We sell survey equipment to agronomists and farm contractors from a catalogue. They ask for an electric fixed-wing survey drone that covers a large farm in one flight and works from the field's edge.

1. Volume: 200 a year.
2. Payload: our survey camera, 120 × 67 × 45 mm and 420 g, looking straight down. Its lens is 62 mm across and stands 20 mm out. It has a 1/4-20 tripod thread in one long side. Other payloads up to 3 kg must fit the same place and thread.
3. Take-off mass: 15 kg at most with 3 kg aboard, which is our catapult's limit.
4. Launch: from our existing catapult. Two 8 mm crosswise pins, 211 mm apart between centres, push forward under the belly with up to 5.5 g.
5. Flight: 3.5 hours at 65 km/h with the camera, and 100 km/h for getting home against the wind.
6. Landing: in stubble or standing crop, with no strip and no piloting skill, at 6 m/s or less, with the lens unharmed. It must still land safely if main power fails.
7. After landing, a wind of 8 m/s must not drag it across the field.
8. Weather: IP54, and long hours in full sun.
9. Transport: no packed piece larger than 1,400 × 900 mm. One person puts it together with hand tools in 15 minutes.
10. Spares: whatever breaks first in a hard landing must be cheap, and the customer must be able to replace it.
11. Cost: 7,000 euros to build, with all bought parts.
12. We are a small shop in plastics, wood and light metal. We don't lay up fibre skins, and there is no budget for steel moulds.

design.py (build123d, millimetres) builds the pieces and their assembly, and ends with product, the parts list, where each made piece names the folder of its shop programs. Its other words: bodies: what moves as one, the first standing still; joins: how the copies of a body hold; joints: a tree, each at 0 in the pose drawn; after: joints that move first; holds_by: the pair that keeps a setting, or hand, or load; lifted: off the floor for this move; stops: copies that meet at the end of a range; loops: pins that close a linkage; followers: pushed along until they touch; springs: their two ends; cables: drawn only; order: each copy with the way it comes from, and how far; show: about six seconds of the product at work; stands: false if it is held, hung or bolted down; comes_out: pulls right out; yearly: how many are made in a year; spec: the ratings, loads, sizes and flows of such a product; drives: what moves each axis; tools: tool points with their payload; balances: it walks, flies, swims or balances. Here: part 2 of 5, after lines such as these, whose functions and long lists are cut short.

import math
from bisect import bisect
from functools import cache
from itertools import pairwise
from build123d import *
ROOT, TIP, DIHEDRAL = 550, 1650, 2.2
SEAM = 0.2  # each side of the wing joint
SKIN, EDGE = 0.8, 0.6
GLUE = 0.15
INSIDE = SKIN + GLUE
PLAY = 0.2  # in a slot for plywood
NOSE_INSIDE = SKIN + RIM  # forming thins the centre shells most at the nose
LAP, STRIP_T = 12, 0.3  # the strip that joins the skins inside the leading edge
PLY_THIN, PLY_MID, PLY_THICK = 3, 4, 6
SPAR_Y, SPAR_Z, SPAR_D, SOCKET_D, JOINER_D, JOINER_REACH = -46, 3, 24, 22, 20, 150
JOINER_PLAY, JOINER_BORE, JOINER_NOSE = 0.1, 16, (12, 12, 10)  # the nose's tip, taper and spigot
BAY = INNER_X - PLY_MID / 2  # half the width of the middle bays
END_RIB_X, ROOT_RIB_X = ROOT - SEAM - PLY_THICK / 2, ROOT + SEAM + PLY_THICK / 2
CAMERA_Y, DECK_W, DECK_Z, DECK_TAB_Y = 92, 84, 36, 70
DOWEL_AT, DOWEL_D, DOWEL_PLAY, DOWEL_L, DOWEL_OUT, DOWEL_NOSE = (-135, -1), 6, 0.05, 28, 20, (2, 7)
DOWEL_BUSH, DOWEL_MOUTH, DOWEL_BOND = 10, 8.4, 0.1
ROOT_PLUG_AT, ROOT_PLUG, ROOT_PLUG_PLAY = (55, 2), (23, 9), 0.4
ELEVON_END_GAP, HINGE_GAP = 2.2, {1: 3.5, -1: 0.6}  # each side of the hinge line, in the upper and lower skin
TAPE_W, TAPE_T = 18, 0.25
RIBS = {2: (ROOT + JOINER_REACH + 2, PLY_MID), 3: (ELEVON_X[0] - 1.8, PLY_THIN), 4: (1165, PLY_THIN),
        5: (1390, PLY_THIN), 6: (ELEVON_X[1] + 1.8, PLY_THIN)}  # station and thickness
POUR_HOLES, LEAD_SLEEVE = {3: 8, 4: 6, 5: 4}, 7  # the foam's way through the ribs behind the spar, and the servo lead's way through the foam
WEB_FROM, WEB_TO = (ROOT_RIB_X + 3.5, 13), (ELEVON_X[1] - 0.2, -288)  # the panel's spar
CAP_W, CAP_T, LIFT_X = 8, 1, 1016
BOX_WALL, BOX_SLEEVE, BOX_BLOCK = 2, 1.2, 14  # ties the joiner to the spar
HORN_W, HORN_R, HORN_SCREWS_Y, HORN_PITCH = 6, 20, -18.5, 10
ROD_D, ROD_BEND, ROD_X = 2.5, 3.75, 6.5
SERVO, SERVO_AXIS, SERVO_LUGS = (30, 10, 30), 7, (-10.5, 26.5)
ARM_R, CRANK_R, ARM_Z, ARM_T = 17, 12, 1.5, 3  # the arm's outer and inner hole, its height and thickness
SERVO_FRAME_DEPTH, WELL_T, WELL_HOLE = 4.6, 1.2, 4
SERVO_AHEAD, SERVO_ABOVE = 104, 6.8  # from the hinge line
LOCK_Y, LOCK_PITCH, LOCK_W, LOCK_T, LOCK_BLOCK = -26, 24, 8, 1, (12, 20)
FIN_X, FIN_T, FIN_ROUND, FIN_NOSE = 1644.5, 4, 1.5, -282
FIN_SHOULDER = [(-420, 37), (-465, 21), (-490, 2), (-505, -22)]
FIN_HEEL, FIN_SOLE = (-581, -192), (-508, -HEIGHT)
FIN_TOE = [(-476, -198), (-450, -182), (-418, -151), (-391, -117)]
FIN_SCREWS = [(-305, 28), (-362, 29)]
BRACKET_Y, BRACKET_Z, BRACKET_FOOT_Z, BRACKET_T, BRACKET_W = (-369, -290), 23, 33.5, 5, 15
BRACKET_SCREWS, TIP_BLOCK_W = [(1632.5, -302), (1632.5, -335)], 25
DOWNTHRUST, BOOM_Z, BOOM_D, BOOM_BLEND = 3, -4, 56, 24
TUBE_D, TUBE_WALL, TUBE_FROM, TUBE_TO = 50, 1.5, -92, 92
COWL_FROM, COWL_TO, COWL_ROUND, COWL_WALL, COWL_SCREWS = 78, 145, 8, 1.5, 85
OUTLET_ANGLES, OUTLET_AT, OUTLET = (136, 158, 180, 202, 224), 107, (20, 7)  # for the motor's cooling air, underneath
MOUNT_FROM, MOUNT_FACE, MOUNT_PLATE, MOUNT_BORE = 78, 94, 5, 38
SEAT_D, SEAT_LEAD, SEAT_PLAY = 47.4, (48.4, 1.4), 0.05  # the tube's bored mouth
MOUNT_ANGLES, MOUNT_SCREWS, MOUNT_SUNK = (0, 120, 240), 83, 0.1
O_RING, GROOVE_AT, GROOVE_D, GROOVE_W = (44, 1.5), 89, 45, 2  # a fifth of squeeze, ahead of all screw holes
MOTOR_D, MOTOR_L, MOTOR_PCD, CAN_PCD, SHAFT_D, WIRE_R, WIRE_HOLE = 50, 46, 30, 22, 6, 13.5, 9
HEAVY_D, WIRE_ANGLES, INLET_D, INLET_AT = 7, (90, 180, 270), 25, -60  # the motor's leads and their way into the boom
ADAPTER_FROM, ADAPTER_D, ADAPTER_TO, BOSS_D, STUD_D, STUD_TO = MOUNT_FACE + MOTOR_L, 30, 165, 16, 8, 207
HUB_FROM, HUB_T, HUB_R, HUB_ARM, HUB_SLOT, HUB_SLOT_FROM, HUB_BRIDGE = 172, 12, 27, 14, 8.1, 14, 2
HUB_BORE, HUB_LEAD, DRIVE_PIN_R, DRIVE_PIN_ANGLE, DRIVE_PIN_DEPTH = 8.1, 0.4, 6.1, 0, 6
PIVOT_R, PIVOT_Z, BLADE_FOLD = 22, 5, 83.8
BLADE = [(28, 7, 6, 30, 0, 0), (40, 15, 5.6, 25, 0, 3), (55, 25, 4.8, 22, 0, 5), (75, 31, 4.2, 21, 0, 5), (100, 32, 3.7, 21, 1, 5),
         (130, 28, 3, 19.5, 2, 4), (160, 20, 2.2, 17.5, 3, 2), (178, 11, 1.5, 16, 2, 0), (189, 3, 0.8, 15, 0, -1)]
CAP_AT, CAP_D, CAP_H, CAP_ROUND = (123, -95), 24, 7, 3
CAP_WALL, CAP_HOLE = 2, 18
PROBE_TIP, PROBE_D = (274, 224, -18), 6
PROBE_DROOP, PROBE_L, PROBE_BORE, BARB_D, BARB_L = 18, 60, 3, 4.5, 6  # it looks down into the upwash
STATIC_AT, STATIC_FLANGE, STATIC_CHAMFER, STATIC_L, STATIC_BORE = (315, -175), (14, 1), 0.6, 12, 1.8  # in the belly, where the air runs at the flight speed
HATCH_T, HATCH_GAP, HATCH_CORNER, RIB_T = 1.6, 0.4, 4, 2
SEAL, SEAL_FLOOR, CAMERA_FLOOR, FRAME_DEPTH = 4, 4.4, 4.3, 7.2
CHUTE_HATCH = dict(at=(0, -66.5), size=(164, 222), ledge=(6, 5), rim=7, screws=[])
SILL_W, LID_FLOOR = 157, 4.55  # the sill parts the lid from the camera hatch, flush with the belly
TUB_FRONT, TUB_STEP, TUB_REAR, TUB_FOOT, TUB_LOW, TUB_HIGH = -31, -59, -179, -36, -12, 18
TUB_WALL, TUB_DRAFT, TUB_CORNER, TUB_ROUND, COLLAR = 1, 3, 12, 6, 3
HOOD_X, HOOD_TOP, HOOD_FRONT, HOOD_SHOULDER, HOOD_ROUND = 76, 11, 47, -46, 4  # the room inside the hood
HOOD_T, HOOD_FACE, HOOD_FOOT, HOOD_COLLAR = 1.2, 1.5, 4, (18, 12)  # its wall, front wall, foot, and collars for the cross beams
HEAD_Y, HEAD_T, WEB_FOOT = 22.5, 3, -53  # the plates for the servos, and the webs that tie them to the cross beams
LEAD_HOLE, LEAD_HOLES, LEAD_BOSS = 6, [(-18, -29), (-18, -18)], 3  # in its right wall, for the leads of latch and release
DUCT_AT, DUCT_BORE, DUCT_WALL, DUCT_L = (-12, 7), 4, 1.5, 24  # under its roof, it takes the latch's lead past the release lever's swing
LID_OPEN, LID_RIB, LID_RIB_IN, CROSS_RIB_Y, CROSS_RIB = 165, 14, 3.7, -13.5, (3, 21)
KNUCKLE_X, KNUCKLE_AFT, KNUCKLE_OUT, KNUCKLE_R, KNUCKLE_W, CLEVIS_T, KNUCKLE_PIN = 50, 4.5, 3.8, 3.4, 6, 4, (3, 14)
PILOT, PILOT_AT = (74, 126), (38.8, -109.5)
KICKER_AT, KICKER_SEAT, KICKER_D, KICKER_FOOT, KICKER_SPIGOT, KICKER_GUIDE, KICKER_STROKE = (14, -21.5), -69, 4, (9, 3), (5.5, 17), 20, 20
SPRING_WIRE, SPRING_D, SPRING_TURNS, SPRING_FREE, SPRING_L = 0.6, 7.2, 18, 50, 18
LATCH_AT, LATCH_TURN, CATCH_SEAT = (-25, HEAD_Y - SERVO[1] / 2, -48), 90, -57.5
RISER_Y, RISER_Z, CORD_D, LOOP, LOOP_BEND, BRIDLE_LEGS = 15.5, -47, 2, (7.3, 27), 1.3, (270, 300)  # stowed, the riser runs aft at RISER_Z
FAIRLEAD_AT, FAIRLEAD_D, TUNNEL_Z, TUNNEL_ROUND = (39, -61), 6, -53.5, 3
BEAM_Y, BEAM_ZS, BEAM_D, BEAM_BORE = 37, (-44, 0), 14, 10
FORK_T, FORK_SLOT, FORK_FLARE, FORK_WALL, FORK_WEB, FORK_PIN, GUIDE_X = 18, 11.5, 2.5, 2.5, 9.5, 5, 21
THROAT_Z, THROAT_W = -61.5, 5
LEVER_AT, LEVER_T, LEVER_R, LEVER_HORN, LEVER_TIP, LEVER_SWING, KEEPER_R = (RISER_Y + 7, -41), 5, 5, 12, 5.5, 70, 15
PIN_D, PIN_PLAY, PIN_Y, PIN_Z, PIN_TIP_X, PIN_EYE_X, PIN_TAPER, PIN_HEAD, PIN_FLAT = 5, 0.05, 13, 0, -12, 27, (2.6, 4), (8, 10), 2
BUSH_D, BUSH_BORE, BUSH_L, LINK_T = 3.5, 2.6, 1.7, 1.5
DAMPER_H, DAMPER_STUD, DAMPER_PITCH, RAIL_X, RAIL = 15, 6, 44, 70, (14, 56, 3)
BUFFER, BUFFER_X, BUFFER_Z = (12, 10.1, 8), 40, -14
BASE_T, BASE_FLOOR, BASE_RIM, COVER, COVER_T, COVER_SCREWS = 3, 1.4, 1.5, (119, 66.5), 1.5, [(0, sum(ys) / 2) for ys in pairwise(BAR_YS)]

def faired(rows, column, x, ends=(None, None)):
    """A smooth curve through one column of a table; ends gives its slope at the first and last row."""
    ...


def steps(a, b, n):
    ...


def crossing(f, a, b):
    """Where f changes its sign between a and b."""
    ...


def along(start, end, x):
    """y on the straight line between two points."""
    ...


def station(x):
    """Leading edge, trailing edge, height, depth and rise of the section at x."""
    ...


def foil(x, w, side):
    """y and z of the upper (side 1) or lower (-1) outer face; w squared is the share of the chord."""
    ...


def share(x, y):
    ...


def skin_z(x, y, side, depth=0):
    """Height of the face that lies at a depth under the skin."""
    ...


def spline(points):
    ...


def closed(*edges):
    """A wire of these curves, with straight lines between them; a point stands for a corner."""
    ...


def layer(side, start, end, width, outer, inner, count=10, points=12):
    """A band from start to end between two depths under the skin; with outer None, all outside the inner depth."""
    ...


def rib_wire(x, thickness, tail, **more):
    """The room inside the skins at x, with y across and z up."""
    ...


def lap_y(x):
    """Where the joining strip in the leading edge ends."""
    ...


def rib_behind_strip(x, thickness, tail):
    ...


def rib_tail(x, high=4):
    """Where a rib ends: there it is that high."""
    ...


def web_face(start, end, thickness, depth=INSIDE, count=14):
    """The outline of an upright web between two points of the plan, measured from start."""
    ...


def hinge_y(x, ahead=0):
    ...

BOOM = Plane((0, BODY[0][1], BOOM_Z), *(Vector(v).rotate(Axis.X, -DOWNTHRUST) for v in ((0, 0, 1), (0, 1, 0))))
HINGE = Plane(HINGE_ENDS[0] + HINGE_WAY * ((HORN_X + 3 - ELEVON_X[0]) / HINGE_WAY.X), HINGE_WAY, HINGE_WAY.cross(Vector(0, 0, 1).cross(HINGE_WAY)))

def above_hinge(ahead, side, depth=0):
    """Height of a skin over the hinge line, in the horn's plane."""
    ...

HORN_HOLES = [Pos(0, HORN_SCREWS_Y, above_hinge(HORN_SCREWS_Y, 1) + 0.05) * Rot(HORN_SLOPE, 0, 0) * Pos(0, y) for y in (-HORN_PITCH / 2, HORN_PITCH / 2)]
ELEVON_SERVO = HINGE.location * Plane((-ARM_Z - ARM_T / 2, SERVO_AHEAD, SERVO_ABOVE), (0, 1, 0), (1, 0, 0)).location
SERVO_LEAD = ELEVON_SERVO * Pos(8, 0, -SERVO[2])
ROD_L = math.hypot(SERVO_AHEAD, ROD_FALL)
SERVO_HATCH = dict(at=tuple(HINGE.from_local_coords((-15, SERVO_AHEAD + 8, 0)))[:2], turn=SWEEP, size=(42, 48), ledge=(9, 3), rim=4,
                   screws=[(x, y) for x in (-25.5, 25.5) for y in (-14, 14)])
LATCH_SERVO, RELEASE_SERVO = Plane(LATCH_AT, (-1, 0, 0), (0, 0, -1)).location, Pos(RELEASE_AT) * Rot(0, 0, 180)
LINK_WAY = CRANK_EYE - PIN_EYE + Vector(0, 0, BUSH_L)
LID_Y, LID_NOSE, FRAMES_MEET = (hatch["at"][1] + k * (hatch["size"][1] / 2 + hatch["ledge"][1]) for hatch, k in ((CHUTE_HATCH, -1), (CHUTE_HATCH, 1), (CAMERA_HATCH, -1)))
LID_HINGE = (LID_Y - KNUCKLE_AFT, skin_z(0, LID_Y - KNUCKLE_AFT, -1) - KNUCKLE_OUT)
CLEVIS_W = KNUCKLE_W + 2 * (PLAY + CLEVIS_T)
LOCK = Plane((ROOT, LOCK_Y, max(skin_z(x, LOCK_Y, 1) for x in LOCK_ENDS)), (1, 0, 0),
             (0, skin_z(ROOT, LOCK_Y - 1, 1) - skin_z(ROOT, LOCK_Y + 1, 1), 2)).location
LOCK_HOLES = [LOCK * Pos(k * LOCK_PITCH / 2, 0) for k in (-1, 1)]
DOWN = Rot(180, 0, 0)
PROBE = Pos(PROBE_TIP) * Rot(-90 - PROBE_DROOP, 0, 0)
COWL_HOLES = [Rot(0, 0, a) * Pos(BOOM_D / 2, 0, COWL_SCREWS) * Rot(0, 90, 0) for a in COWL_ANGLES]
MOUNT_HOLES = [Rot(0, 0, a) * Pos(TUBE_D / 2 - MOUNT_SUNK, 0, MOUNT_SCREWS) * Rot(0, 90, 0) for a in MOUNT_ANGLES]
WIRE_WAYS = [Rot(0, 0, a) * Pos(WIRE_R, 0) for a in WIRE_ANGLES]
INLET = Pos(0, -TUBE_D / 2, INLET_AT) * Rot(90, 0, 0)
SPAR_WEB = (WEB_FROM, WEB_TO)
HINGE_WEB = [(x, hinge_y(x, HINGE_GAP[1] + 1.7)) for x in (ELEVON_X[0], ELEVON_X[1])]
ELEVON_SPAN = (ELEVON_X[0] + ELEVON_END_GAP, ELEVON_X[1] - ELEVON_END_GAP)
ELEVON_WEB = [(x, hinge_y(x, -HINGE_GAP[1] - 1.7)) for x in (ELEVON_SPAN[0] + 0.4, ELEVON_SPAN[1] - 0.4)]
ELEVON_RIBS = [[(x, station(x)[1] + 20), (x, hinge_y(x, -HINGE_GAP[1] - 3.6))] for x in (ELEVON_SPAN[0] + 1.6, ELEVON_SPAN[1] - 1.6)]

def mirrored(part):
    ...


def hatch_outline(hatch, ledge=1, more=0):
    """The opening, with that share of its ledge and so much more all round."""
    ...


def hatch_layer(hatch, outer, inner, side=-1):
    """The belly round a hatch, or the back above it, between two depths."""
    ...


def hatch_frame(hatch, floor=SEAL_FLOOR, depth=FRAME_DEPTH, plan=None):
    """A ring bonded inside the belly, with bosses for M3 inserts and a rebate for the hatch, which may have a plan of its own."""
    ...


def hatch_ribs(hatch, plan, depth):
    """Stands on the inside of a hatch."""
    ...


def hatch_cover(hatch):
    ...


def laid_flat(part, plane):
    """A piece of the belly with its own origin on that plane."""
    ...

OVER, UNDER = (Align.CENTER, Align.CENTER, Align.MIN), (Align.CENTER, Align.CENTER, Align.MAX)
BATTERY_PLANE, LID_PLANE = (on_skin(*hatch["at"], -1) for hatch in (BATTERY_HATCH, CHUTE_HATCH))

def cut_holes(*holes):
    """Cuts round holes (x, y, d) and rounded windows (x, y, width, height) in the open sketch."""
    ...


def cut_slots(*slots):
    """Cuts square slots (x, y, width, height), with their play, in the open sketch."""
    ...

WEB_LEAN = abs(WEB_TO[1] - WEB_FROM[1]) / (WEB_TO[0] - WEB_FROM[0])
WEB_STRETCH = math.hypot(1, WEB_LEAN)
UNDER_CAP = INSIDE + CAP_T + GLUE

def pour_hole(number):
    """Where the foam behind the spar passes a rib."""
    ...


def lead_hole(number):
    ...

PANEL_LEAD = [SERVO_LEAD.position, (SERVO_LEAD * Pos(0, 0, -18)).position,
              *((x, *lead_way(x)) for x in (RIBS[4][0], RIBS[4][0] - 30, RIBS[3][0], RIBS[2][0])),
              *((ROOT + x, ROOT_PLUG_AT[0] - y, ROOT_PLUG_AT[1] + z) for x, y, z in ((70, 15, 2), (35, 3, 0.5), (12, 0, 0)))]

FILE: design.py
def panel_rib(number):
    x, thickness = RIBS[number]
    at, rise, skew = along(*SPAR_WEB, x), station(x)[4], thickness * WEB_LEAN
    behind_web = hinge_y(x, HINGE_GAP[1] + 3.6)
    with BuildPart() as rib:
        with BuildSketch():
            add(Face(rib_behind_strip(x, thickness, behind_web if number in (4, 5) else rib_tail(x))))
            if number < 6:
                floors = [side * min(side * skin_z(x, at + k, side, UNDER_CAP) for k in (-5, 5)) + side * 5 for side in (1, -1)]
                cut_slots((at, rise + 20, PLY_THIN * WEB_STRETCH + skew, 40), *((at, z, CAP_W + skew + 0.4, 10) for z in floors))
                cut_holes(lead_hole(number), pour_hole(number))
            if number == 2:
                cut_holes((SPAR_Y, SPAR_Z, SOCKET_D + 0.1))
        extrude(amount=thickness / 2, both=True)
    return rib.part


def make_socket_rib():
    return panel_rib(2)


def make_elevon_bay_rib():
    return panel_rib(3)


def make_servo_rib():
    return panel_rib(4)


def make_outer_rib():
    return panel_rib(5)


def make_tip_rib():
    return panel_rib(6)


def make_spar_web():
    with BuildPart() as web:
        with BuildSketch():
            add(web_face(*SPAR_WEB, PLY_THIN, UNDER_CAP))
            for x, thickness in list(RIBS.values())[:-1]:
                cut_slots(((x - WEB_FROM[0]) * WEB_STRETCH, station(x)[4] - 20, thickness * WEB_STRETCH + PLY_THIN * WEB_LEAN, 40))
        extrude(amount=PLY_THIN / 2, both=True)
    return web.part


PANEL_BAYS = [(a + thick / 2 + GLUE, b - other / 2 - GLUE) for (a, thick), (b, other) in pairwise([(ROOT_RIB_X, PLY_THICK), *RIBS.values()])]
BOX_BORE, BOX_REAR = SOCKET_D / 2 + 0.1, SPAR_Y - SOCKET_D / 2 - 2 * BOX_WALL
BOX_WALLS = [(PANEL_BAYS[0][0], BOX_WALL), ((sum(PANEL_BAYS[0]) - BOX_BLOCK) / 2, BOX_WALL), (PANEL_BAYS[0][1] - BOX_BLOCK, BOX_BLOCK)]


@cache
def make_right_joiner_box():
    """Bonded round the socket, along the spar and to both ribs and skins, so that the spar's moment reaches the joiner through bonds in shear."""
    (start, end), bore, rear = PANEL_BAYS[0], BOX_BORE, BOX_REAR

    def front(x, behind=0):
        return x, along(*SPAR_WEB, x) - (PLY_THIN / 2 + GLUE + behind) * WEB_STRETCH
    with BuildPart() as box:
        with BuildSketch():
            Polygon(front(start, BOX_WALL), front(end, BOX_WALL), front(end), front(start), align=None)
            for x, thick in BOX_WALLS:
                Polygon((x, rear), (x + thick, rear), front(x + thick), front(x), align=None)
        extrude(amount=40, both=True)
        with Locations((start, LOCK_Y + LOCK_BLOCK[0] / 2 + 1, LOCK.position.Z - LOCK_BLOCK[1] / 2 - 3)):
            Box(LOCK_PITCH, 50, 40, align=(Align.CENTER, Align.MAX, Align.MIN), mode=Mode.SUBTRACT)
        with Locations(Pos(start, SPAR_Y, SPAR_Z) * Rot(0, 90, 0)):
            Cylinder(bore + BOX_SLEEVE, end - start, align=OVER)
        add(Solid.make_loft([Plane.YZ.offset(x) * rib_wire(x, 0, rear - 10) for x in steps(start - 1, end + 1, 4)]), mode=Mode.INTERSECT)
        for side in (1, -1):
            add(layer(side, *((x, along(*SPAR_WEB, x)) for x in (start - 1, end + 1)), CAP_W + 2 * PLAY, None, UNDER_CAP, 4, 2), mode=Mode.SUBTRACT)
        with Locations(Pos(0, SPAR_Y, SPAR_Z) * Rot(0, 90, 0)):
            Cylinder(bore, TIP, align=OVER, mode=Mode.SUBTRACT)
    return box.part


def make_left_joiner_box():
    return mirrored(make_right_joiner_box())


# Rigid foam is poured into each panel before and behind the spar, and rises against the upper skin while the jig holds both skins.
# On it a skin wrinkles at 15 MPa; 5.5 g and 30 K of sun together give 6.3 MPa. It also fills the leading edge and the corners of the spar
BESIDE_SPAR = CAP_W / 2 + 2 * PLAY


def foam_bay(span, front, tail):
    """The room inside a panel between two ribs; front and tail give its ends at x."""
    return Solid.make_loft([Plane.YZ.offset(x) * rib_wire(x, 0, tail(x), front=front(x)) for x in steps(*span, 5)])


def foam_links(hole):
    """The foam in these holes of the ribs, which joins bay to bay."""
    with BuildPart() as links:
        for number in range(2, 6):
            (x, thickness), (y, z, *size) = RIBS[number], hole(number)
            with Locations(Pos(x, y, z) * Rot(0, 90, 0)):
                Cylinder(min(size) / 2 - GLUE, thickness + 2)
    return links.solids()


@cache
def make_nose_foam():
    with BuildPart() as foam:
        add([foam_bay(span, lambda x: lap_y(x) - 1, lambda x: along(*SPAR_WEB, x) + BESIDE_SPAR) for span in PANEL_BAYS])
        add(foam_links(lead_hole))
        extrude(hatch_outline(SERVO_HATCH, 1, SERVO_HATCH["rim"] + PLAY), amount=100, both=True, mode=Mode.SUBTRACT)
        with Locations((ROOT, *ROOT_PLUG_AT)):
            Box(26, *(size + 2 * PLAY for size in ROOT_PLUG), mode=Mode.SUBTRACT)
        add(Solid.make_loft([Wire.make_circle(LEAD_SLEEVE / 2, Plane(tuple(p), (0, 1, 0), (1, 0, 0))) for p in PANEL_LEAD], ruled=True), mode=Mode.SUBTRACT)
    return foam.part


@cache
def make_tail_foam():
    def tail(x):
        return rib_tail(x) if x < RIBS[3][0] else hinge_y(x, HINGE_GAP[1] + 3.6)
    with BuildPart() as foam:
        add([foam_bay(span, lambda x: along(*SPAR_WEB, x) - BESIDE_SPAR, tail) for span in PANEL_BAYS])
        add(foam_links(pour_hole))
        for x, thick in BOX_WALLS:
            with Locations((x + thick / 2, BOX_REAR - PLAY)):
                Box(thick + 2 * PLAY, 100, 100, align=(Align.CENTER, Align.MIN, Align.CENTER), mode=Mode.SUBTRACT)
        with Locations(Pos(ROOT, SPAR_Y, SPAR_Z) * Rot(0, 90, 0)):
            Cylinder(BOX_BORE + BOX_SLEEVE + PLAY, JOINER_REACH + 5, align=OVER, mode=Mode.SUBTRACT)
        with Locations(Pos(ROOT, *DOWEL_AT) * Rot(0, 90, 0)):
            Cylinder(DOWEL_D / 2 + PLAY, DOWEL_L - DOWEL_OUT + 1, align=OVER, mode=Mode.SUBTRACT)
        with Locations((ROOT, LOCK_Y, LOCK.position.Z)):
            Box(2 * LOCK_PITCH - 10, LOCK_BLOCK[0] + 2, LOCK_BLOCK[1] + 6, mode=Mode.SUBTRACT)
    return foam.part


def make_joiner_nose():
    """Leads the joiner into the main spar."""
    tip, taper, spigot = JOINER_NOSE
    with BuildPart() as nose:
        Cone(JOINER_D / 2 - 0.3, tip / 2, taper, align=OVER)
        Cylinder(JOINER_BORE / 2 - 0.1, spigot, align=UNDER)
        chamfer(nose.edges().sort_by(Axis.Z)[0], 0.5)
        Hole(tip / 2 - 2)
    return nose.part


def make_locating_pin():
    """Takes the panel's twist. Pin and bush are bonded in with the panel plugged on. Its origin is its tip."""
    tip, taper = DOWEL_NOSE
    with BuildPart() as pin:
        Cone(tip / 2, (DOWEL_D - DOWEL_PLAY) / 2, taper, align=OVER)
        with Locations((0, 0, taper)):
            Cylinder((DOWEL_D - DOWEL_PLAY) / 2, DOWEL_L - taper, align=OVER)
    return pin.part


def make_pin_bush():
    with BuildPart() as bush:
        Cylinder(DOWEL_BUSH / 2, PLY_THICK, align=UNDER)
        CounterSinkHole(DOWEL_D / 2, DOWEL_MOUTH / 2, counter_sink_angle=90)
    return bush.part


def plain_web(ends, count=14):
    with BuildPart() as web:
        extrude(web_face(*ends, PLY_THIN, count=count), amount=PLY_THIN / 2, both=True)
    return web.part


def make_hinge_web():
    return plain_web(HINGE_WEB)


def make_elevon_web():
    return plain_web(ELEVON_WEB)


def make_elevon_root_rib():
    return plain_web(ELEVON_RIBS[0], 3)


def make_elevon_tip_rib():
    return plain_web(ELEVON_RIBS[1], 3)


@cache
def spar_cap(side):
    """Pultruded carbon strip, as it lies in the skin."""
    with BuildPart() as cap:
        add(layer(side, *SPAR_WEB, CAP_W, INSIDE, INSIDE + CAP_T, 22, 2))
    return cap.part


@cache
def hinge_tape():
    with BuildPart() as tape:
        add(layer(-1, *((x, hinge_y(x)) for x in ELEVON_SPAN), TAPE_W, -TAPE_T - 0.05, -0.05, 12, 2))
    return tape.part


@cache
def make_right_tip_block():
    """Closes the tip and holds the fin bracket's inserts."""
    with BuildPart() as block:
        add(Solid.make_loft([Plane.YZ.offset(x) * rib_wire(x, 0, station(x)[1] + 9) for x in steps(TIP - TIP_BLOCK_W, TIP, 2)]))
        with Locations(*TIP_INSERTS):
            Cylinder(2, 4.6, align=UNDER, mode=Mode.SUBTRACT)
            Cylinder(3, 3, align=OVER, mode=Mode.SUBTRACT)
    return block.part


TIP_INSERTS = [Pos(x, y, skin_z(x, y, -1, INSIDE) + 0.3) * DOWN for x, y in BRACKET_SCREWS]
FIN_FACE = FIN_X - FIN_T / 2


def make_left_tip_block():
    return mirrored(make_right_tip_block())


@cache
def make_right_fin_bracket():
    middle, length = sum(BRACKET_Y) / 2, BRACKET_Y[1] - BRACKET_Y[0]
    with BuildPart() as bracket:
        with BuildSketch(Plane.YZ.offset(FIN_FACE)):
            with Locations((middle, BRACKET_Z)):
                RectangleRounded(length, 40, 5, align=(Align.CENTER, Align.MIN))
            cut_holes(*((*at, 5) for at in FIN_SCREWS))
        extrude(amount=-BRACKET_T)
        with BuildSketch(Plane.XY.offset(BRACKET_FOOT_Z)):
            with Locations((FIN_FACE - BRACKET_W / 2, middle)):
                Rectangle(BRACKET_W, length)
            cut_holes(*((*at, 3.4) for at in BRACKET_SCREWS))
        extrude(amount=20)
        add(layer(-1, (FIN_FACE - BRACKET_W - 1, middle), (FIN_X, middle), length + 2, None, -0.05, 2), mode=Mode.INTERSECT)
    return bracket.part


def make_left_fin_bracket():
    return mirrored(make_right_fin_bracket())


def fin_outline():
    root = [(y, skin_z(FIN_FACE, y, -1) - 0.4) for y in steps(FIN_NOSE, station(FIN_X)[1], 6)]
    with BuildSketch() as outline:
        with BuildLine():
            Spline(*root)
            Spline(root[-1], *FIN_SHOULDER, tangents=[(-1, -0.05), Vector(FIN_HEEL) - Vector(FIN_SHOULDER[-1])])
            Line(FIN_SHOULDER[-1], FIN_HEEL)
            TangentArc(FIN_SOLE, FIN_HEEL, tangent=(-1, 0))
            Spline(FIN_SOLE, *FIN_TOE, tangents=[(1, 0), Vector(root[0]) - Vector(FIN_TOE[-1])])
            Line(FIN_TOE[-1], root[0])
        make_face()
    return outline.sketch


@cache
def make_right_fin():
    with BuildPart() as fin:
        extrude(Plane.YZ * fin_outline(), amount=FIN_T / 2, both=True)
        fillet([edge for face in fin.faces().filter_by(Plane.YZ) for edge in face.edges()], FIN_ROUND)
        with Locations(*(Plane.YZ.location * Pos(*at, FIN_T / 2) for at in FIN_SCREWS)):
            CounterSinkHole(2.25, 4.5, counter_sink_angle=90)
    return fin.part


def make_left_fin():
    return mirrored(make_right_fin())


def make_lock_link():
    with BuildPart() as link:
        with BuildSketch():
            SlotCenterToCenter(LOCK_PITCH, LOCK_W)
            cut_holes(*((k * LOCK_PITCH / 2, 0, 4.3) for k in (-1, 1)))
        extrude(amount=LOCK_T)
    return link.part


LOCK_SLOPE = 1.9  # the skin falls toward the joint
LOCK_BLOCKS = [LOCK_HOLES[0] * Pos(0, 0, -SKIN - 0.65), LOCK_HOLES[1] * Pos(0, 0, -SKIN - 0.45) * Rot(0, 0, 180)]


def make_lock_block():
    """Bonded to the rib and under the skin, with a blind hole for an M4 insert"""
    with BuildPart() as block:
        Box(LOCK_PITCH - 2 * (SEAM + PLY_THICK + 0.1), *LOCK_BLOCK)
        split(bisect_by=Plane(Pos(0, 0, 0.15) * Rot(0, LOCK_SLOPE, 0)), keep=Keep.BOTTOM)
        chamfer(block.edges().group_by(Axis.Z)[0].filter_by(Axis.X), 0.8)
        Hole(2.5, 6.5)
    return block.part


# ---- Elevon drive
def lug_holes(servo):
    """On the free face of a servo's lugs, z out of that face."""
    return [servo * Pos(x, 1, -SERVO[2] / 2) * Rot(-90, 0, 0) for x in SERVO_LUGS]


@cache
def make_right_servo_frame():
    """Its wall reaches the upper skin, so that rain from the arm's slot stays with the sealed servo. The lead is bonded into its hole."""
    with BuildPart() as well:
        extrude(hatch_outline(SERVO_HATCH, 0, WELL_T + 0.2), amount=100)
        extrude(hatch_outline(SERVO_HATCH, 0, 0.2), amount=100, mode=Mode.SUBTRACT)
        add([hatch_layer(SERVO_HATCH, None, SERVO_FRAME_DEPTH - 1), hatch_layer(SERVO_HATCH, None, INSIDE, 1)], mode=Mode.SUBTRACT)
        with Locations(SERVO_LEAD):
            Hole(WELL_HOLE / 2, 10)
    with BuildPart() as frame:
        add([hatch_frame(SERVO_HATCH, HATCH_T + 0.1, SERVO_FRAME_DEPTH), well.part])
    return frame.part


def make_left_servo_frame():
    return mirrored(make_right_servo_frame())


@cache
def make_right_servo_cover():
    """The servo is screwed to it and comes out with it."""
    with BuildPart() as cover:
        with Locations(*(hole * Pos(0, 0, -2) for hole in lug_holes(ELEVON_SERVO))):
            Cylinder(2.8, 14, align=UNDER)
        add(hatch_layer(SERVO_HATCH, None, HATCH_T / 2), mode=Mode.SUBTRACT)
        add(hatch_cover(SERVO_HATCH))
        with Locations(*lug_holes(ELEVON_SERVO)):
            Hole(0.9, 15)
        with BuildSketch(Plane(HINGE.location * Pos(0, SERVO_AHEAD))):
            SlotOverall(27, ARM_T + 2, rotation=90)
        extrude(amount=10, both=True, mode=Mode.SUBTRACT)
    return cover.part


def make_left_servo_cover():
    return mirrored(make_right_servo_cover())


HORN_BASE = (HORN_SCREWS_Y - 9, HORN_SCREWS_Y + 9)


def make_horn_block():
    """Fills the elevon round the horn's screws."""
    corners = [(y, above_hinge(y, side, INSIDE)) for side in (-1, 1) for y in HORN_BASE[::-side]]
    with BuildPart() as block:
        with BuildSketch(Plane.YZ):
            Polygon(*corners, align=None)
        extrude(amount=HORN_W, both=True)
        with Locations(*HORN_HOLES):
            Hole(1.3)
    return block.part


def make_horn():
    rear, front = ((y, above_hinge(y, -1) - 0.08) for y in HORN_BASE)
    with BuildPart() as horn:
        with BuildSketch(Plane.YZ) as outline:
            Polygon(front, rear, (rear[0], -9), (-2.2, -HORN_R - 3.3), (3.6, -HORN_R + 1.7), align=None)
            with Locations((0, -HORN_R)):
                Circle(4)
            cut_holes((0, -HORN_R, 2.2))
        extrude(amount=HORN_W / 2, both=True)
        with Locations(*HORN_HOLES):
            Hole(0.9, 16.5)
    return horn.part


ROD_LEG, ROD_END, ROD_THREAD = 5.5, 7, 10


def make_pushrod():
    with BuildPart() as rod:
        with BuildLine() as path:
            FilletPolyline((-ROD_LEG, 0), (ROD_X, 0), (ROD_X, ROD_L - ROD_END), radius=ROD_BEND)
        with BuildSketch(Plane.YZ.offset(-ROD_LEG)):
            Circle(ROD_D / 2)
        sweep(path=path.line)
    return rod.part


# ---- Boom and propeller
def boom_blend(angle):
    """The fairing's section in the plane through the thrust line at that angle from the top. Its rim ends square on the skin."""
    def point(r, s):
        return BOOM.from_local_coords((r * math.cos(math.radians(angle)), r * math.sin(math.radians(angle)), s))

    def on_wing(r, gap):
        def clear(s):
            x, y, z = point(r, s)
            side = 1 if z > 0 else -1
            return 1 if y - gap > station(x)[0] else abs(z) - gap - abs(foil(x, share(x, y - gap), side)[1])
        return r, crossing(clear, -130, 10)

    bore, outside, lip = TUBE_D / 2 + 0.1, BOOM_D / 2, 1.1
    corner = on_wing(outside, lip)
    toe, heel = (crossing(lambda r: math.dist(on_wing(r, gap), corner) - BOOM_BLEND, outside, outside + BOOM_BLEND) for gap in (lip, GLUE))
    blend = Edge.make_bezier(point(outside, corner[1] + BOOM_BLEND), point(*corner), point(*on_wing(toe, lip)))
    seat = spline([point(*on_wing(r, GLUE)) for r in steps(heel, bore, 4)])
    return closed(point(bore, COWL_FROM), point(outside, COWL_FROM), blend, seat)


def make_boom_fairing():
    sections = [boom_blend(angle) for angle in steps(180, 540, 36)[:-1]]
    with BuildPart() as fairing:
        add(Solid.make_loft(sections + sections[:1]))
    return fairing.part


SEAT_L = TUBE_TO - MOUNT_FROM + 1


def make_boom_tube():
    with BuildPart() as boom:
        with BuildSketch(Plane.XY.offset(TUBE_FROM)):
            Circle(TUBE_D / 2)
            Circle(TUBE_D / 2 - TUBE_WALL, mode=Mode.SUBTRACT)
        extrude(amount=TUBE_TO - TUBE_FROM)
        with Locations((0, 0, TUBE_TO)):
            Hole(SEAT_D / 2, SEAT_L)
            Cone(SEAT_D / 2, SEAT_LEAD[0] / 2, SEAT_LEAD[1], align=UNDER, mode=Mode.SUBTRACT)
        with Locations(*COWL_HOLES):
            Hole(1.7, 10)
        with Locations(*MOUNT_HOLES):
            CounterSinkHole(1.7, 3.4, 10, 90)
        with Locations(INLET):
            Hole(INLET_D / 2, 10)
    return boom.part


def make_cowl():
    r, start = BOOM_D / 2, COWL_FROM + 0.2
    with BuildPart() as cowl:
        with BuildSketch(Plane.XZ) as section:
            Polygon((TUBE_D / 2 + 0.6, start), (r, start), (r, COWL_TO), (r - COWL_ROUND - 1, COWL_TO), (r - COWL_ROUND - 1, COWL_TO - COWL_WALL),
                    (r - COWL_WALL, COWL_TO - COWL_WALL), (r - COWL_WALL, TUBE_TO + 2), (TUBE_D / 2 + 0.15, TUBE_TO), (TUBE_D / 2 + 0.15, start + 0.5), align=None)
            for wall in (0, COWL_WALL):
                fillet(section.vertices().sort_by_distance((r - wall, COWL_TO - wall))[0], COWL_ROUND - wall)
        revolve(axis=Axis.Z)
        with Locations(*COWL_HOLES):
            CounterSinkHole(1.7, 3.4, 10, 90)
        with BuildSketch(*(Plane(Rot(0, 0, a) * Pos(r, 0, OUTLET_AT) * Rot(0, 90, 0)) for a in OUTLET_ANGLES)):
            SlotOverall(*OUTLET)
        extrude(amount=-3 * COWL_WALL, mode=Mode.SUBTRACT)
    return cowl.part


MOUNT_D, MOUNT_RECESS, MOUNT_SINK = SEAT_D - SEAT_PLAY, (13, 2.5), 4.6

def make_motor_mount():
    """A cup that carries the motor by its base. Its shoulder bears on the boom's end, and three sunk screws draw the tube onto it"""
    with BuildPart() as mount:
        with Locations((0, 0, TUBE_TO)):
            Cylinder(MOUNT_D / 2, TUBE_TO - MOUNT_FROM, align=UNDER)
            Cylinder(TUBE_D / 2, MOUNT_FACE - TUBE_TO, align=OVER)
        rims = mount.edges().filter_by(GeomType.CIRCLE).sort_by(Axis.Z)
        chamfer([rims[0], rims[-1]], 0.5)
        with Locations((0, 0, GROOVE_AT)):
            add(tube(TUBE_D, GROOVE_D, GROOVE_W, Align.CENTER), mode=Mode.SUBTRACT)
        with Locations((0, 0, MOUNT_FACE - MOUNT_PLATE)):
            Cylinder(MOUNT_BORE / 2, 20, align=UNDER, mode=Mode.SUBTRACT)
        with Locations((0, 0, MOUNT_FACE)):
            Hole(MOUNT_RECESS[0] / 2, MOUNT_RECESS[1])
            with PolarLocations(MOTOR_PCD / 2, 4, 45):
                Hole(2.25)
            with Locations(*WIRE_WAYS):
                Hole(WIRE_HOLE / 2)
        with Locations(*COWL_HOLES):
            Hole(1.5, 10)
        with Locations(*(hole * Pos(0, 0, (MOUNT_D - TUBE_D) / 2 + MOUNT_SUNK) for hole in MOUNT_HOLES)):
            CounterSinkHole(1.5, MOUNT_SINK / 2, 8, 90)
    return mount.part


ADAPTER_FLOOR, PILOT_DEPTH, THREAD_FROM = 15.5, 4, HUB_FROM + HUB_T - 1
ADAPTER_HOLE, COUNTERBORE = 2.9, 5.5  # ISO 273 and DIN 974 for M2.5


def make_adapter():
    """Bolted on the motor's can; its M8 stud carries the hub."""
    with BuildPart() as adapter:
        with BuildSketch(Plane.XZ):
            Polygon((SHAFT_D / 2, ADAPTER_FROM), (ADAPTER_D / 2, ADAPTER_FROM), (ADAPTER_D / 2, ADAPTER_TO - 0.5), (ADAPTER_D / 2 - 0.5, ADAPTER_TO),
                    (BOSS_D / 2, ADAPTER_TO), (BOSS_D / 2, HUB_FROM), (STUD_D / 2, HUB_FROM), (STUD_D / 2, STUD_TO - 1), (STUD_D / 2 - 1, STUD_TO),
                    (0, STUD_TO), (0, ADAPTER_FROM + PILOT_DEPTH), (SHAFT_D / 2, ADAPTER_FROM + PILOT_DEPTH), align=None)
        revolve(axis=Axis.Z)
        with Locations((0, 0, ADAPTER_TO)), PolarLocations(CAN_PCD / 2, 4, 45):
            CounterBoreHole(ADAPTER_HOLE / 2, COUNTERBORE / 2, ADAPTER_TO - ADAPTER_FROM - ADAPTER_FLOOR)
        with Locations((0, 0, HUB_FROM)), PolarLocations(DRIVE_PIN_R, 1, DRIVE_PIN_ANGLE):
            Hole(1, DRIVE_PIN_DEPTH)
    return adapter.part


def hub_outline():
    with BuildSketch() as outline:
        with PolarLocations(HUB_R / 2, 3):
            Rectangle(HUB_R, HUB_ARM)
        fillet(outline.vertices().sort_by_distance((0, 0))[:3], 8)
        fillet(outline.vertices().sort_by_distance((0, 0))[-6:], 1.5)
    return outline.sketch


def hub_slots():
    with BuildSketch() as slots:
        with PolarLocations(HUB_SLOT_FROM + 10, 3):
            RectangleRounded(20, HUB_SLOT, 3)
    return slots.sketch


def make_hub():
    """Three forks for 8 mm blade roots; the bridge over each stops the open blade."""
    with BuildPart() as hub:
        extrude(hub_outline(), amount=HUB_T)
        extrude(hub_slots(), amount=HUB_T - HUB_BRIDGE, mode=Mode.SUBTRACT)
        Hole(HUB_BORE / 2)
        Cone(HUB_BORE / 2 + HUB_LEAD, HUB_BORE / 2, HUB_LEAD, align=OVER, mode=Mode.SUBTRACT)
        with PolarLocations(DRIVE_PIN_R, 1, DRIVE_PIN_ANGLE):
            Hole(1.05)
        with Locations(*(Rot(0, 0, a) * Pos(PIVOT_R, 0, PIVOT_Z) * Rot(90, 0, 0) for a in (0, 120, 240))):
            Cylinder(1.55, HUB_ARM, mode=Mode.SUBTRACT)
    return hub.part


def make_blade():
    """A folding carbon blade of 15 x 12 inches, about its pivot."""
    def section(r):
        chord, thick, twist, lead, forward = (faired(BLADE, column, r) for column in range(1, 6))
        plane = Plane((r - PIVOT_R, lead, forward), Vector(0, 1, 0).rotate(Axis.X, twist), (1, 0, 0))
        return Wire([spline([plane.from_local_coords((chord / 2 * math.cos(a), thick / 2 * math.sin(a) * (1 + 0.3 * math.cos(a))))
                             for a in steps(start, start + math.pi, 8)]) for start in (0, math.pi)])
    with BuildPart() as blade:
        with BuildSketch(Plane.XZ):
            Circle(4.8)
            Polygon((0, -4.8), (9, -3.8), (9, 3.8), (HUB_R - PIVOT_R, HUB_T - HUB_BRIDGE - PIVOT_Z), (0, 4.8), align=None)
            cut_holes((0, 0, 3.05))
        extrude(amount=4, both=True)
        add(Solid.make_loft([section(r) for r in steps(BLADE[0][0], BLADE[-1][0], 16)]))
    return blade.part


def make_antenna_cap():
    with BuildPart() as cap:
        Cylinder(CAP_D / 2, CAP_H, align=OVER)
        fillet(cap.edges().sort_by(Axis.Z)[-1], CAP_ROUND)
        Cylinder(CAP_D / 2 - CAP_WALL, CAP_H - CAP_WALL, align=OVER, mode=Mode.SUBTRACT)
    return cap.part


@cache
def make_right_probe_seat():
    """Fills the nose round the probe"""
    with BuildPart() as seat:
        tail = (PROBE * Pos(0, 0, BARB_L + 2 - PROBE_L)).position.Y
        add(Solid.make_loft([Plane.YZ.offset(x) * rib_wire(x, 0, tail, depth=NOSE_INSIDE + STRIP_T + GLUE) for x in steps(PROBE_TIP[0] - 7, PROBE_TIP[0] + 7, 2)]))
        with Locations(PROBE):
            Hole(PROBE_D / 2 + 0.05, PROBE_L)
    return seat.part


def make_left_probe_seat():
    return mirrored(make_right_probe_seat())


def make_air_probe():
    """A pitot tube."""
    with BuildPart() as probe:
        Cylinder(PROBE_D / 2, PROBE_L - BARB_L, align=UNDER)
        chamfer(probe.edges().sort_by(Axis.Z)[-1], 1)
        Cylinder(BARB_D / 2, PROBE_L, align=UNDER)
        Hole(PROBE_BORE / 2)
    return probe.part


def make_static_port():
    """Its flat face lies on the belly, and its stub takes the sensor's second hose"""
    with BuildPart() as port:
        Cylinder(STATIC_FLANGE[0] / 2, STATIC_FLANGE[1], align=OVER)
        chamfer(port.edges().sort_by(Axis.Z)[-1], STATIC_CHAMFER)
        Cylinder(PROBE_D / 2, STATIC_L - BARB_L, align=UNDER)
        Cylinder(BARB_D / 2, STATIC_L, align=UNDER)
        Hole(STATIC_BORE / 2)
    return port.part


# ---- Parachute bay
# Tub, frame and hood make one closed well, so that nothing gets into the hull while the wing lies on its back with the lid open.
TUB_X = CHUTE_HATCH["size"][0] / 2 + 0.2
KNUCKLES = [Plane.YZ.offset(x).location * Pos(LID_HINGE) for x in (KNUCKLE_X, -KNUCKLE_X)]
CATCH_Y, CATCH_Z, CATCH, CATCH_RAMP = LATCH_AT[1] - ARM_R, LATCH_AT[2] - ARM_Z + 0.1, (18, 15), (8, 1.2)
CATCH_SCREWS = [Pos(LATCH_AT[0] + x, CATCH_Y - 7, CATCH_SEAT - 3.5) * DOWN for x in (-3.5, 3.5)]
SPRING_Z = KICKER_SEAT + KICKER_FOOT[1]
GUIDE_Z = SPRING_Z + SPRING_L
KICKER_GROOVE = GUIDE_Z + KICKER_GUIDE + KICKER_STROKE - KICKER_SEAT
KICKER_L, SMALL_CLIP = KICKER_GROOVE + 3, (7, 3.2, 0.6)
HOOD_OUT = HOOD_FRONT + HOOD_FACE
BAY_BOLTS = [Pos(p.X, HOOD_OUT, p.Z) * Rot(-90, 0, 0) for servo in (LATCH_SERVO, RELEASE_SERVO) for p in (hole.position for hole in lug_holes(servo))]
BAY_LUG = HOOD_OUT - HEAD_Y + SERVO[1] / 2 - 1
LEAD_GROMMETS = [Pos(HOOD_X + LEAD_BOSS, *at) * Rot(0, -90, 0) for at in LEAD_HOLES]


def tub_plan(more, z, corner=TUB_CORNER):
    with BuildSketch(Plane.XY.offset(z)) as plan:
        with Locations((0, (TUB_FRONT + TUB_REAR) / 2)):
            Rectangle(2 * (TUB_X + more), TUB_FRONT - TUB_REAR + 2 * more)
        if corner:
            fillet(plan.vertices(), corner + more)
    return plan.sketch


def tub_room(more):
    """The room for the canopy above the collar, with draft; its step clears the main spar."""
    with BuildPart() as room:
        for top, front in ((TUB_LOW, TUB_FRONT), (TUB_HIGH, TUB_STEP)):
            with BuildPart() as block:
                with BuildSketch(Plane.XY.offset(TUB_FOOT)):
                    with Locations((0, (front + TUB_REAR) / 2)):
                        RectangleRounded(2 * (TUB_X + more), front - TUB_REAR + 2 * more, TUB_CORNER + more)
                extrude(amount=top + more - TUB_FOOT, taper=TUB_DRAFT)
                fillet(block.edges().group_by(Axis.Z)[-1], TUB_ROUND + more)
    return room.part


def make_parachute_tub():
    with BuildPart() as tub:
        add(tub_room(TUB_WALL))
        extrude(tub_plan(COLLAR, TUB_FOOT, 0), amount=TUB_WALL)
        add(tub_room(0), mode=Mode.SUBTRACT)
    return tub.part


def make_parachute_frame():
    """The lid's frame with its two clevises and its sill, the collar for the tub and the kicker's guide."""
    collar_top = TUB_FOOT - 0.05
    with BuildPart() as lid_room:
        with Locations((0, TUB_FRONT - TUB_CORNER - 1)):
            Box(2 * TUB_X - 1, 2 * TUB_CORNER, 100, align=(Align.CENTER, Align.MIN, Align.MAX))
        add(hatch_layer(CHUTE_HATCH, None, LID_RIB + 1), mode=Mode.INTERSECT)
    with BuildPart() as walls:
        extrude(tub_plan(COLLAR, collar_top, 0), amount=-40)
        extrude(tub_plan(0, TUB_FOOT), amount=-50, mode=Mode.SUBTRACT)
        with Locations((0, TUB_FRONT, RISER_Z + 5)):
            Box(12, 10, 60, align=UNDER, mode=Mode.SUBTRACT)
        add([hatch_layer(CHUTE_HATCH, None, FRAME_DEPTH - 1), lid_room.part], mode=Mode.SUBTRACT)
    with BuildPart() as clevis:
        with Locations((KNUCKLE_X, LID_Y - 0.5)):
            Box(CLEVIS_W + 12, 14, 100, align=(Align.CENTER, Align.MAX, Align.MAX))
        add(layer(-1, (0, LID_Y), (TUB_X, LID_Y), 40, INSIDE + 0.05, FRAME_DEPTH - 1, 4, 4), mode=Mode.INTERSECT)
        with BuildSketch(*(Plane(KNUCKLES[0] * Pos(0, 0, k * (CLEVIS_W - CLEVIS_T) / 2)) for k in (-1, 1))):
            Circle(KNUCKLE_R)
            Rectangle(2 * KNUCKLE_R, KNUCKLE_OUT + 4, align=(Align.CENTER, Align.MIN))
            cut_holes((0, 0, KNUCKLE_PIN[0] + 0.1))
        extrude(amount=CLEVIS_T / 2, both=True)
    with BuildPart() as sill:
        add(layer(-1, *((k * SILL_W / 2, FRAMES_MEET) for k in (-1, 1)), 2 * (FRAMES_MEET - LID_NOSE) - 0.1, 0, LID_FLOOR, 6, 2))
    with BuildPart() as frame:
        add([hatch_frame(CHUTE_HATCH, LID_FLOOR), walls.part, sill.part, clevis.part, mirrored(clevis.part)])
        split(bisect_by=Plane.XZ.offset(-FRAMES_MEET), keep=Keep.TOP)
        with Locations((*KICKER_AT, GUIDE_Z)):
            Cylinder(6, KICKER_GUIDE, align=OVER)
            with Locations((2, -3)):
                Box(19, 9, TUB_FOOT - GUIDE_Z - 0.5, align=OVER)
            Hole(KICKER_D / 2 + 0.2)
    return frame.part


def hood_section(more, y):
    """Its skirt clears the lid's opening; above the shoulder it leaves room for the cables beside it."""
    skirt, rise = TUB_X + PLAY + more, more * math.tan(math.radians(22.5))
    half = [(skirt, -80), (skirt, HOOD_SHOULDER + rise), (HOOD_X + more, HOOD_SHOULDER + rise + skirt - HOOD_X - more), (HOOD_X + more, HOOD_TOP + more)]
    with BuildSketch(Plane.XZ.offset(-y)) as section:
        Polygon(*half, *((-x, z) for x, z in half[::-1]), align=None)
        fillet(section.vertices().group_by(Axis.Y)[-1], HOOD_ROUND + more)
    return section.sketch


def make_release_hood():
    """Shuts the well ahead of the tub. It is bonded on the cross beams, the frame and the tub's flange, and carries both servos."""
    collar, rear = TUB_FRONT + COLLAR + GLUE, TUB_FRONT + TUB_WALL + 2 * GLUE
    with BuildPart() as foot:
        with Locations((0, collar)):
            Box(2 * (TUB_X + HOOD_FOOT), FRAMES_MEET - PLAY - collar, 100, align=(Align.CENTER, Align.MIN, Align.MAX))
        add(hatch_layer(CHUTE_HATCH, 0, FRAME_DEPTH + GLUE + HOOD_T), mode=Mode.INTERSECT)
    with BuildPart() as hood:
        extrude(hood_section(HOOD_T, HOOD_OUT), amount=HOOD_OUT - rear)
        add(foot.part)
        extrude(hood_section(0, HOOD_FRONT), amount=HOOD_FRONT - rear - HOOD_T, mode=Mode.SUBTRACT)
        with Locations((0, collar, TUB_FOOT + TUB_WALL + GLUE)):
            Box(2 * BAY, 10, 50, align=(Align.CENTER, Align.MAX, Align.MAX), mode=Mode.SUBTRACT)
        add(hatch_layer(CHUTE_HATCH, None, FRAME_DEPTH + GLUE), mode=Mode.SUBTRACT)
        for bolts in (BAY_BOLTS[:2], BAY_BOLTS[2:]):
            (start, _, z), (end, _, _) = sorted(tuple(bolt.position) for bolt in bolts)
            with Locations((start, HEAD_Y, WEB_FOOT), (end, HEAD_Y, WEB_FOOT)):
                Box(RIB_T, HOOD_FRONT - HEAD_Y, HOOD_TOP - WEB_FOOT, align=(Align.CENTER, Align.MIN, Align.MIN))
            with Locations((start, HEAD_Y, z)):
                Box(end - start, HEAD_T, SERVO[2] - 2, align=(Align.MIN, Align.MIN, Align.CENTER))
            with Locations((start, HOOD_FRONT, BUFFER_Z)):
                Box(end - start, BUFFER[2], RIB_T, align=(Align.MIN, Align.MAX, Align.CENTER))
        with Locations(*BAY_BOLTS):
            Cylinder(2.8, BAY_LUG, align=UNDER)
            Hole(1.2, BAY_LUG)
        with Locations(*(Pos(k * (HOOD_X + TUB_X) / 2, BEAM_Y, z) * Rot(0, 90, 0) for k in (-1, 1) for z in BEAM_ZS)):
            Cylinder(HOOD_COLLAR[0] / 2, HOOD_COLLAR[1])
        with Locations(*(Pos(0, BEAM_Y, z) * Rot(0, 90, 0) for z in BEAM_ZS)):
            Cylinder(BEAM_D / 2 + GLUE, 2 * BAY, mode=Mode.SUBTRACT)
        with Locations(*LEAD_GROMMETS):
            Cylinder(LEAD_HOLE / 2 + 2, LEAD_BOSS, align=OVER)
            Hole(LEAD_HOLE / 2, LEAD_BOSS)
        with BuildSketch(Plane.YZ):
            with Locations(DUCT_AT):
                Circle(DUCT_BORE / 2 + DUCT_WALL)
                Rectangle(DUCT_BORE + 2 * DUCT_WALL, HOOD_TOP - DUCT_AT[1], align=(Align.CENTER, Align.MIN))
                Circle(DUCT_BORE / 2, mode=Mode.SUBTRACT)
        extrude(amount=DUCT_L / 2, both=True)
    return hood.part


def make_parachute_lid():
    """Hinged at the rear: once the kicker has lifted its nose, the airstream throws it open and takes the pilot chute out of its ribs.
    The deep cross rib spreads the catch's pull to both sides, and the side ribs to the corners."""
    half, rear, front, corner = TUB_X - LID_RIB_IN, TUB_REAR + LID_RIB_IN, LID_NOSE - 8, TUB_CORNER - LID_RIB_IN
    pocket = PILOT_AT[1] + PILOT[1] / 2 + RIB_T
    with BuildSketch() as ribs:
        with Locations((0, (rear + front) / 2)):
            RectangleRounded(2 * half, front - rear, corner)
            RectangleRounded(2 * (half - RIB_T), front - rear - 2 * RIB_T, corner - RIB_T, mode=Mode.SUBTRACT)
        for x, start, end in ((0, rear + 1, CROSS_RIB_Y), (LATCH_AT[0], CATCH_Y + 4, front - 1), (-LATCH_AT[0], CROSS_RIB_Y, front - 1)):
            with Locations((x, (start + end) / 2)):
                Rectangle(RIB_T, end - start)
        with Locations((half / 2, pocket)):
            Rectangle(half - RIB_T, RIB_T)
        with Locations((0, front), (PILOT_AT[0], pocket)):
            Rectangle(FORK_T + 4, 3 * RIB_T, mode=Mode.SUBTRACT)
    with BuildSketch() as cross_rib:
        with Locations((0, CROSS_RIB_Y)):
            Rectangle(2 * half - 0.4, CROSS_RIB[0])
    with BuildPart() as pads:
        with Locations((LATCH_AT[0], CATCH_Y - 4, CATCH_SEAT)):
            Box(CATCH[0] + 2, CATCH[1] + 3, 20, align=UNDER)
        with Locations((KICKER_AT[0], KICKER_AT[1] + 1, KICKER_SEAT)):
            Box(KICKER_FOOT[0] + 3, 14, 10, align=UNDER)
        add(hatch_layer(CHUTE_HATCH, None, HATCH_T / 4), mode=Mode.SUBTRACT)
    foot = [(y - LID_HINGE[0], skin_z(KNUCKLE_X, y, -1, HATCH_T / 2) - LID_HINGE[1]) for y in (LID_Y + 22, LID_Y + 1)]
    with BuildPart() as lid:
        add([hatch_cover(CHUTE_HATCH), hatch_ribs(CHUTE_HATCH, ribs.sketch, LID_RIB), hatch_ribs(CHUTE_HATCH, cross_rib.sketch, CROSS_RIB[1]), pads.part])
        with BuildSketch(*map(Plane, KNUCKLES)):
            Polygon((0, -KNUCKLE_R), (foot[0][0] / 2, -KNUCKLE_R), *foot, (0, KNUCKLE_R), align=None)
            Circle(KNUCKLE_R)
            cut_holes((0, 0, KNUCKLE_PIN[0] + 0.3))
        extrude(amount=KNUCKLE_W / 2, both=True)
        with Locations(*CATCH_SCREWS):
            Hole(1.25, 10)
            Cylinder(2.4, 20, align=OVER, mode=Mode.SUBTRACT)
    return laid_flat(lid.part, LID_PLANE)


def make_lid_catch():
    """The latch servo's arm swings in under its lip, whose ramp draws the lid onto its seal. With its two screws out, the lid opens without power."""
    with BuildPart() as catch:
        with BuildSketch(Plane.YZ.offset(LATCH_AT[0])):
            with Locations((CATCH_Y - 4, CATCH_SEAT)):
                Rectangle(CATCH[1], CATCH_Z + 3.5 - CATCH_SEAT, align=(Align.CENTER, Align.MIN))
            with Locations((CATCH_Y - 4, CATCH_Z)):
                Rectangle(10, ARM_T + 1, align=(Align.MIN, Align.MAX), mode=Mode.SUBTRACT)
        extrude(amount=CATCH[0] / 2, both=True)
        with BuildSketch(Plane.XZ.offset(4 - CATCH_Y)):
            with Locations((LATCH_AT[0] - CATCH[0] / 2, CATCH_Z)):
                Polygon((0, 0), (CATCH_RAMP[0], 0), (0, CATCH_RAMP[1]), align=None)
        extrude(amount=-10, mode=Mode.SUBTRACT)
        with Locations(*CATCH_SCREWS):
            Hole(0.9, 11)
    return catch.part


def make_kicker():
    """A sprung plunger that lifts the freed lid into the airstream; its groove takes a DIN 6799 clip."""
    with BuildPart() as kicker:
        Cylinder(KICKER_D / 2, KICKER_L, align=OVER)
        chamfer(kicker.edges().sort_by(Axis.Z)[-1], 0.4)
        Cylinder(KICKER_SPIGOT[0] / 2, KICKER_FOOT[1] + KICKER_SPIGOT[1], align=OVER)
        Cylinder(KICKER_FOOT[0] / 2, KICKER_FOOT[1], align=OVER)
        with Locations((0, 0, KICKER_GROOVE)):
            add(tube(SMALL_CLIP[0], SMALL_CLIP[1], SMALL_CLIP[2] + 0.05), mode=Mode.SUBTRACT)
    return kicker.part


def make_kicker_spring():
    """7 N with the lid shut, 2.6 N at the end of the stroke."""
    with BuildPart() as spring:
        Cylinder(SPRING_D / 2, SPRING_L, align=OVER)
        Hole(SPRING_D / 2 - SPRING_WIRE)
    return spring.part


def make_canopy():
    """The packed parachute, which lies on the lid's ribs."""
    with BuildPart() as pack:
        add(tub_room(-1.5))
        extrude(tub_plan(-1.5, TUB_FOOT), amount=-50)
        add(hatch_layer(CHUTE_HATCH, None, LID_RIB), mode=Mode.SUBTRACT)
    return pack.part


def make_pilot_chute():
    """Folded between the lid's ribs and tied only to the canopy's bag: 55 N at 18 m/s draw the bag out, stretch the lines and strip it."""
    with BuildPart() as pack:
        with BuildSketch():
            with Locations(PILOT_AT):
                RectangleRounded(*PILOT, TUB_CORNER)
        extrude(amount=-100)
        add(hatch_layer(CHUTE_HATCH, HATCH_T, LID_RIB - 0.3), mode=Mode.INTERSECT)
    return pack.part


# ---- Line release
# Both legs of the bridle end in loops, which pass between two pins and hang on the lever's horn; the release pin holds the lever's tail, with a fifth of the pull at most.
LOOP_YS, HORN_TOP = [RISER_Y + k * (CORD_D / 2 + 0.05) for k in (-1, 1)], LEVER_AT[1] + CORD_D / 2 + 0.05
KEEPER = (LEVER_AT[0] - KEEPER_R, LEVER_AT[1])  # shuts the horn's tip, and stops the open lever
FORK_PINS = [LEVER_AT, KEEPER, *((RISER_Y + k * (THROAT_W + FORK_PIN) / 2, THROAT_Z) for k in (-1, 1))]
FORK_END = FORK_PIN / 2 + 2
FORK_AFT, FORK_FOOT, FORK_FRONT, GUIDE_D = KEEPER[0] - FORK_END, THROAT_Z - FORK_END, BEAM_Y + BEAM_D / 2 + FORK_WALL, PIN_D + 4
TAIL_Y = PIN_Y + PIN_D / 2
SLOT_FLOORS, SLOT_STEP = (LEVER_AT[0] + LEVER_R + 0.5, TAIL_Y + LEVER_TIP + PLAY), (LEVER_AT[1] + PIN_Z) / 2


def fork_outline():
    nose, waist, jaw = PIN_Y - PIN_D, FORK_FRONT - FORK_WEB, LEVER_AT[1] + FORK_END + 2
    corners = {(FORK_AFT, FORK_FOOT): FORK_END, (FAIRLEAD_AT[0] + FORK_END, FORK_FOOT): FORK_END, (FORK_FRONT, BEAM_ZS[0] - 3): 15, (FORK_FRONT, PIN_Z + 11.5): 9,
               (nose, PIN_Z + PIN_D): 4, (nose, PIN_Z - PIN_D): 4, (waist, PIN_Z - PIN_D): 14, (waist, jaw): 14, (FORK_AFT, jaw): FORK_END}
    with BuildSketch() as outline:
        Polygon(*corners, align=None)
        for corner, radius in corners.items():
            fillet(outline.vertices().sort_by_distance(corner)[0], radius)
    return outline.sketch


def make_release_fork():
    """Sits on two cross beams, so that no pull can turn it, and takes the opening shock. Its cheeks flare where the bridle leaves them,
    and the front leg runs through a tunnel under the lower beam to its fairlead."""
    with BuildPart() as fork:
        extrude(fork_outline(), amount=FORK_T / 2, both=True)
        with Locations((PIN_Y, PIN_Z)):
            Cylinder(GUIDE_D / 2, GUIDE_X, align=OVER)
            Hole(PIN_D / 2)
        with Locations(*((BEAM_Y, z) for z in BEAM_ZS)):
            Hole(BEAM_D / 2 + 0.05)
        with Locations(*FORK_PINS):
            Hole(FORK_PIN / 2)
        with Locations(FAIRLEAD_AT):
            Hole(FAIRLEAD_D / 2)
        for roof, way in ((SLOT_STEP, -1), (TUNNEL_Z, 1)):
            with BuildSketch(Plane.YZ.offset(SLOT_FLOORS[0])) as throat:
                with Locations((FORK_FOOT, 0)):
                    Rectangle(roof - FORK_FOOT, FORK_SLOT, align=(Align.MIN, Align.CENTER))
                    Rectangle(1, FORK_T, align=(Align.MAX, Align.CENTER))
                fillet(throat.vertices().sort_by_distance((FORK_FOOT, 0))[:2], FORK_FLARE)
                fillet(throat.vertices().group_by(Axis.X)[-1], TUNNEL_ROUND)
            extrude(amount=way * FORK_FRONT, mode=Mode.SUBTRACT)
        with Locations((SLOT_FLOORS[1], SLOT_STEP)):
            Box(FORK_FRONT, FORK_FRONT, FORK_SLOT, align=(Align.MAX, Align.MIN, Align.CENTER), mode=Mode.SUBTRACT)
    return fork.part


def make_release_lever():
    """Its origin is the pivot. It is swung shut on the loop against the slot's floor, and the pin's taper draws it home."""
    stop, tail, top = KEEPER_R * math.cos(math.radians(180 - LEVER_SWING)) + FORK_PIN / 2, TAIL_Y - LEVER_AT[0], PIN_Z - LEVER_AT[1]
    hub, tip = LEVER_R - PLAY, [(0.1 - LEVER_HORN, 0), (0.1 - LEVER_HORN, -2.5)]
    with BuildPart() as lever:
        with BuildSketch() as outline:
            Polygon((-1, -LEVER_R - 0.5), (LEVER_R, -LEVER_R - 0.5), (LEVER_R, KEEPER_R), (tail + LEVER_TIP, top - 6), (tail + LEVER_TIP, top + 4), (tail, top + 4),
                    (tail, top - 4), (stop, KEEPER_R + 3), (stop, 0), *tip, align=None)
            Circle(hub)
            for corner, radius in (((LEVER_R, -LEVER_R), LEVER_R), ((-hub, 0), CORD_D / 2), ((stop, hub), 3), *((corner, 1) for corner in tip)):
                fillet(outline.vertices().sort_by_distance(corner)[0], radius)
            cut_holes((0, 0, FORK_PIN + PLAY))
        extrude(amount=LEVER_T / 2, both=True)
    return lever.part


def make_riser_ring():
    """The loop of the bridle's rear leg, which runs out of the throat in any direction."""
    with BuildPart() as ring:
        with BuildLine() as path:
            FilletPolyline(*((i * LOOP[0] / 2, -j * LOOP[1]) for i, j in ((1, 0), (-1, 0), (-1, 1), (1, 1))), radius=LOOP_BEND, close=True)
        with BuildSketch(Plane(path.wire() @ 0, z_dir=path.wire() % 0)):
            Circle(CORD_D / 2)
        sweep(path=path.wire())
    return ring.part


PIN_L = PIN_EYE_X - PIN_TIP_X


def make_release_pin():
    """Bronze, so that it slides off the loaded steel lever. Its origin is the eye in its head."""
    with BuildPart() as pin:
        Cylinder((PIN_D - PIN_PLAY) / 2, PIN_L - PIN_TAPER[1], align=OVER)
        with Locations((0, 0, PIN_L)):
            Cone((PIN_D - PIN_PLAY) / 2, PIN_TAPER[0] / 2, PIN_TAPER[1], align=UNDER)
        Cylinder(PIN_HEAD[0] / 2, PIN_HEAD[1])
        with Locations((PIN_FLAT + 5, 0, 0)):
            Box(10, 10, PIN_HEAD[1] + 1, mode=Mode.SUBTRACT)
        with Locations(Rot(0, 90, 0)):
            Hole(1.25)
    return pin.part


def make_release_link():
    with BuildPart() as link:
        with BuildSketch():
            SlotCenterToCenter(LINK_WAY.length, 8)
            cut_holes(*((k * LINK_WAY.length / 2, 0, BUSH_D + 0.2) for k in (-1, 1)))
        extrude(amount=LINK_T / 2, both=True)
    return link.part


def make_link_bush():
    with BuildPart() as bush:
        Cylinder(BUSH_D / 2, BUSH_L, align=OVER)
        Hole(BUSH_BORE / 2)
    return bush.part


# ---- Payload and electrics
DECK_UNDER = DECK_Z - PLY_THIN / 2
RAIL_Z, BAR_TOP = DECK_UNDER - DAMPER_H, DECK_UNDER - BASE_FLOOR
CRADLE_Z, RAILS = RAIL_Z - RAIL[2], [(k * RAIL_X, CAMERA_Y) for k in (1, -1)]
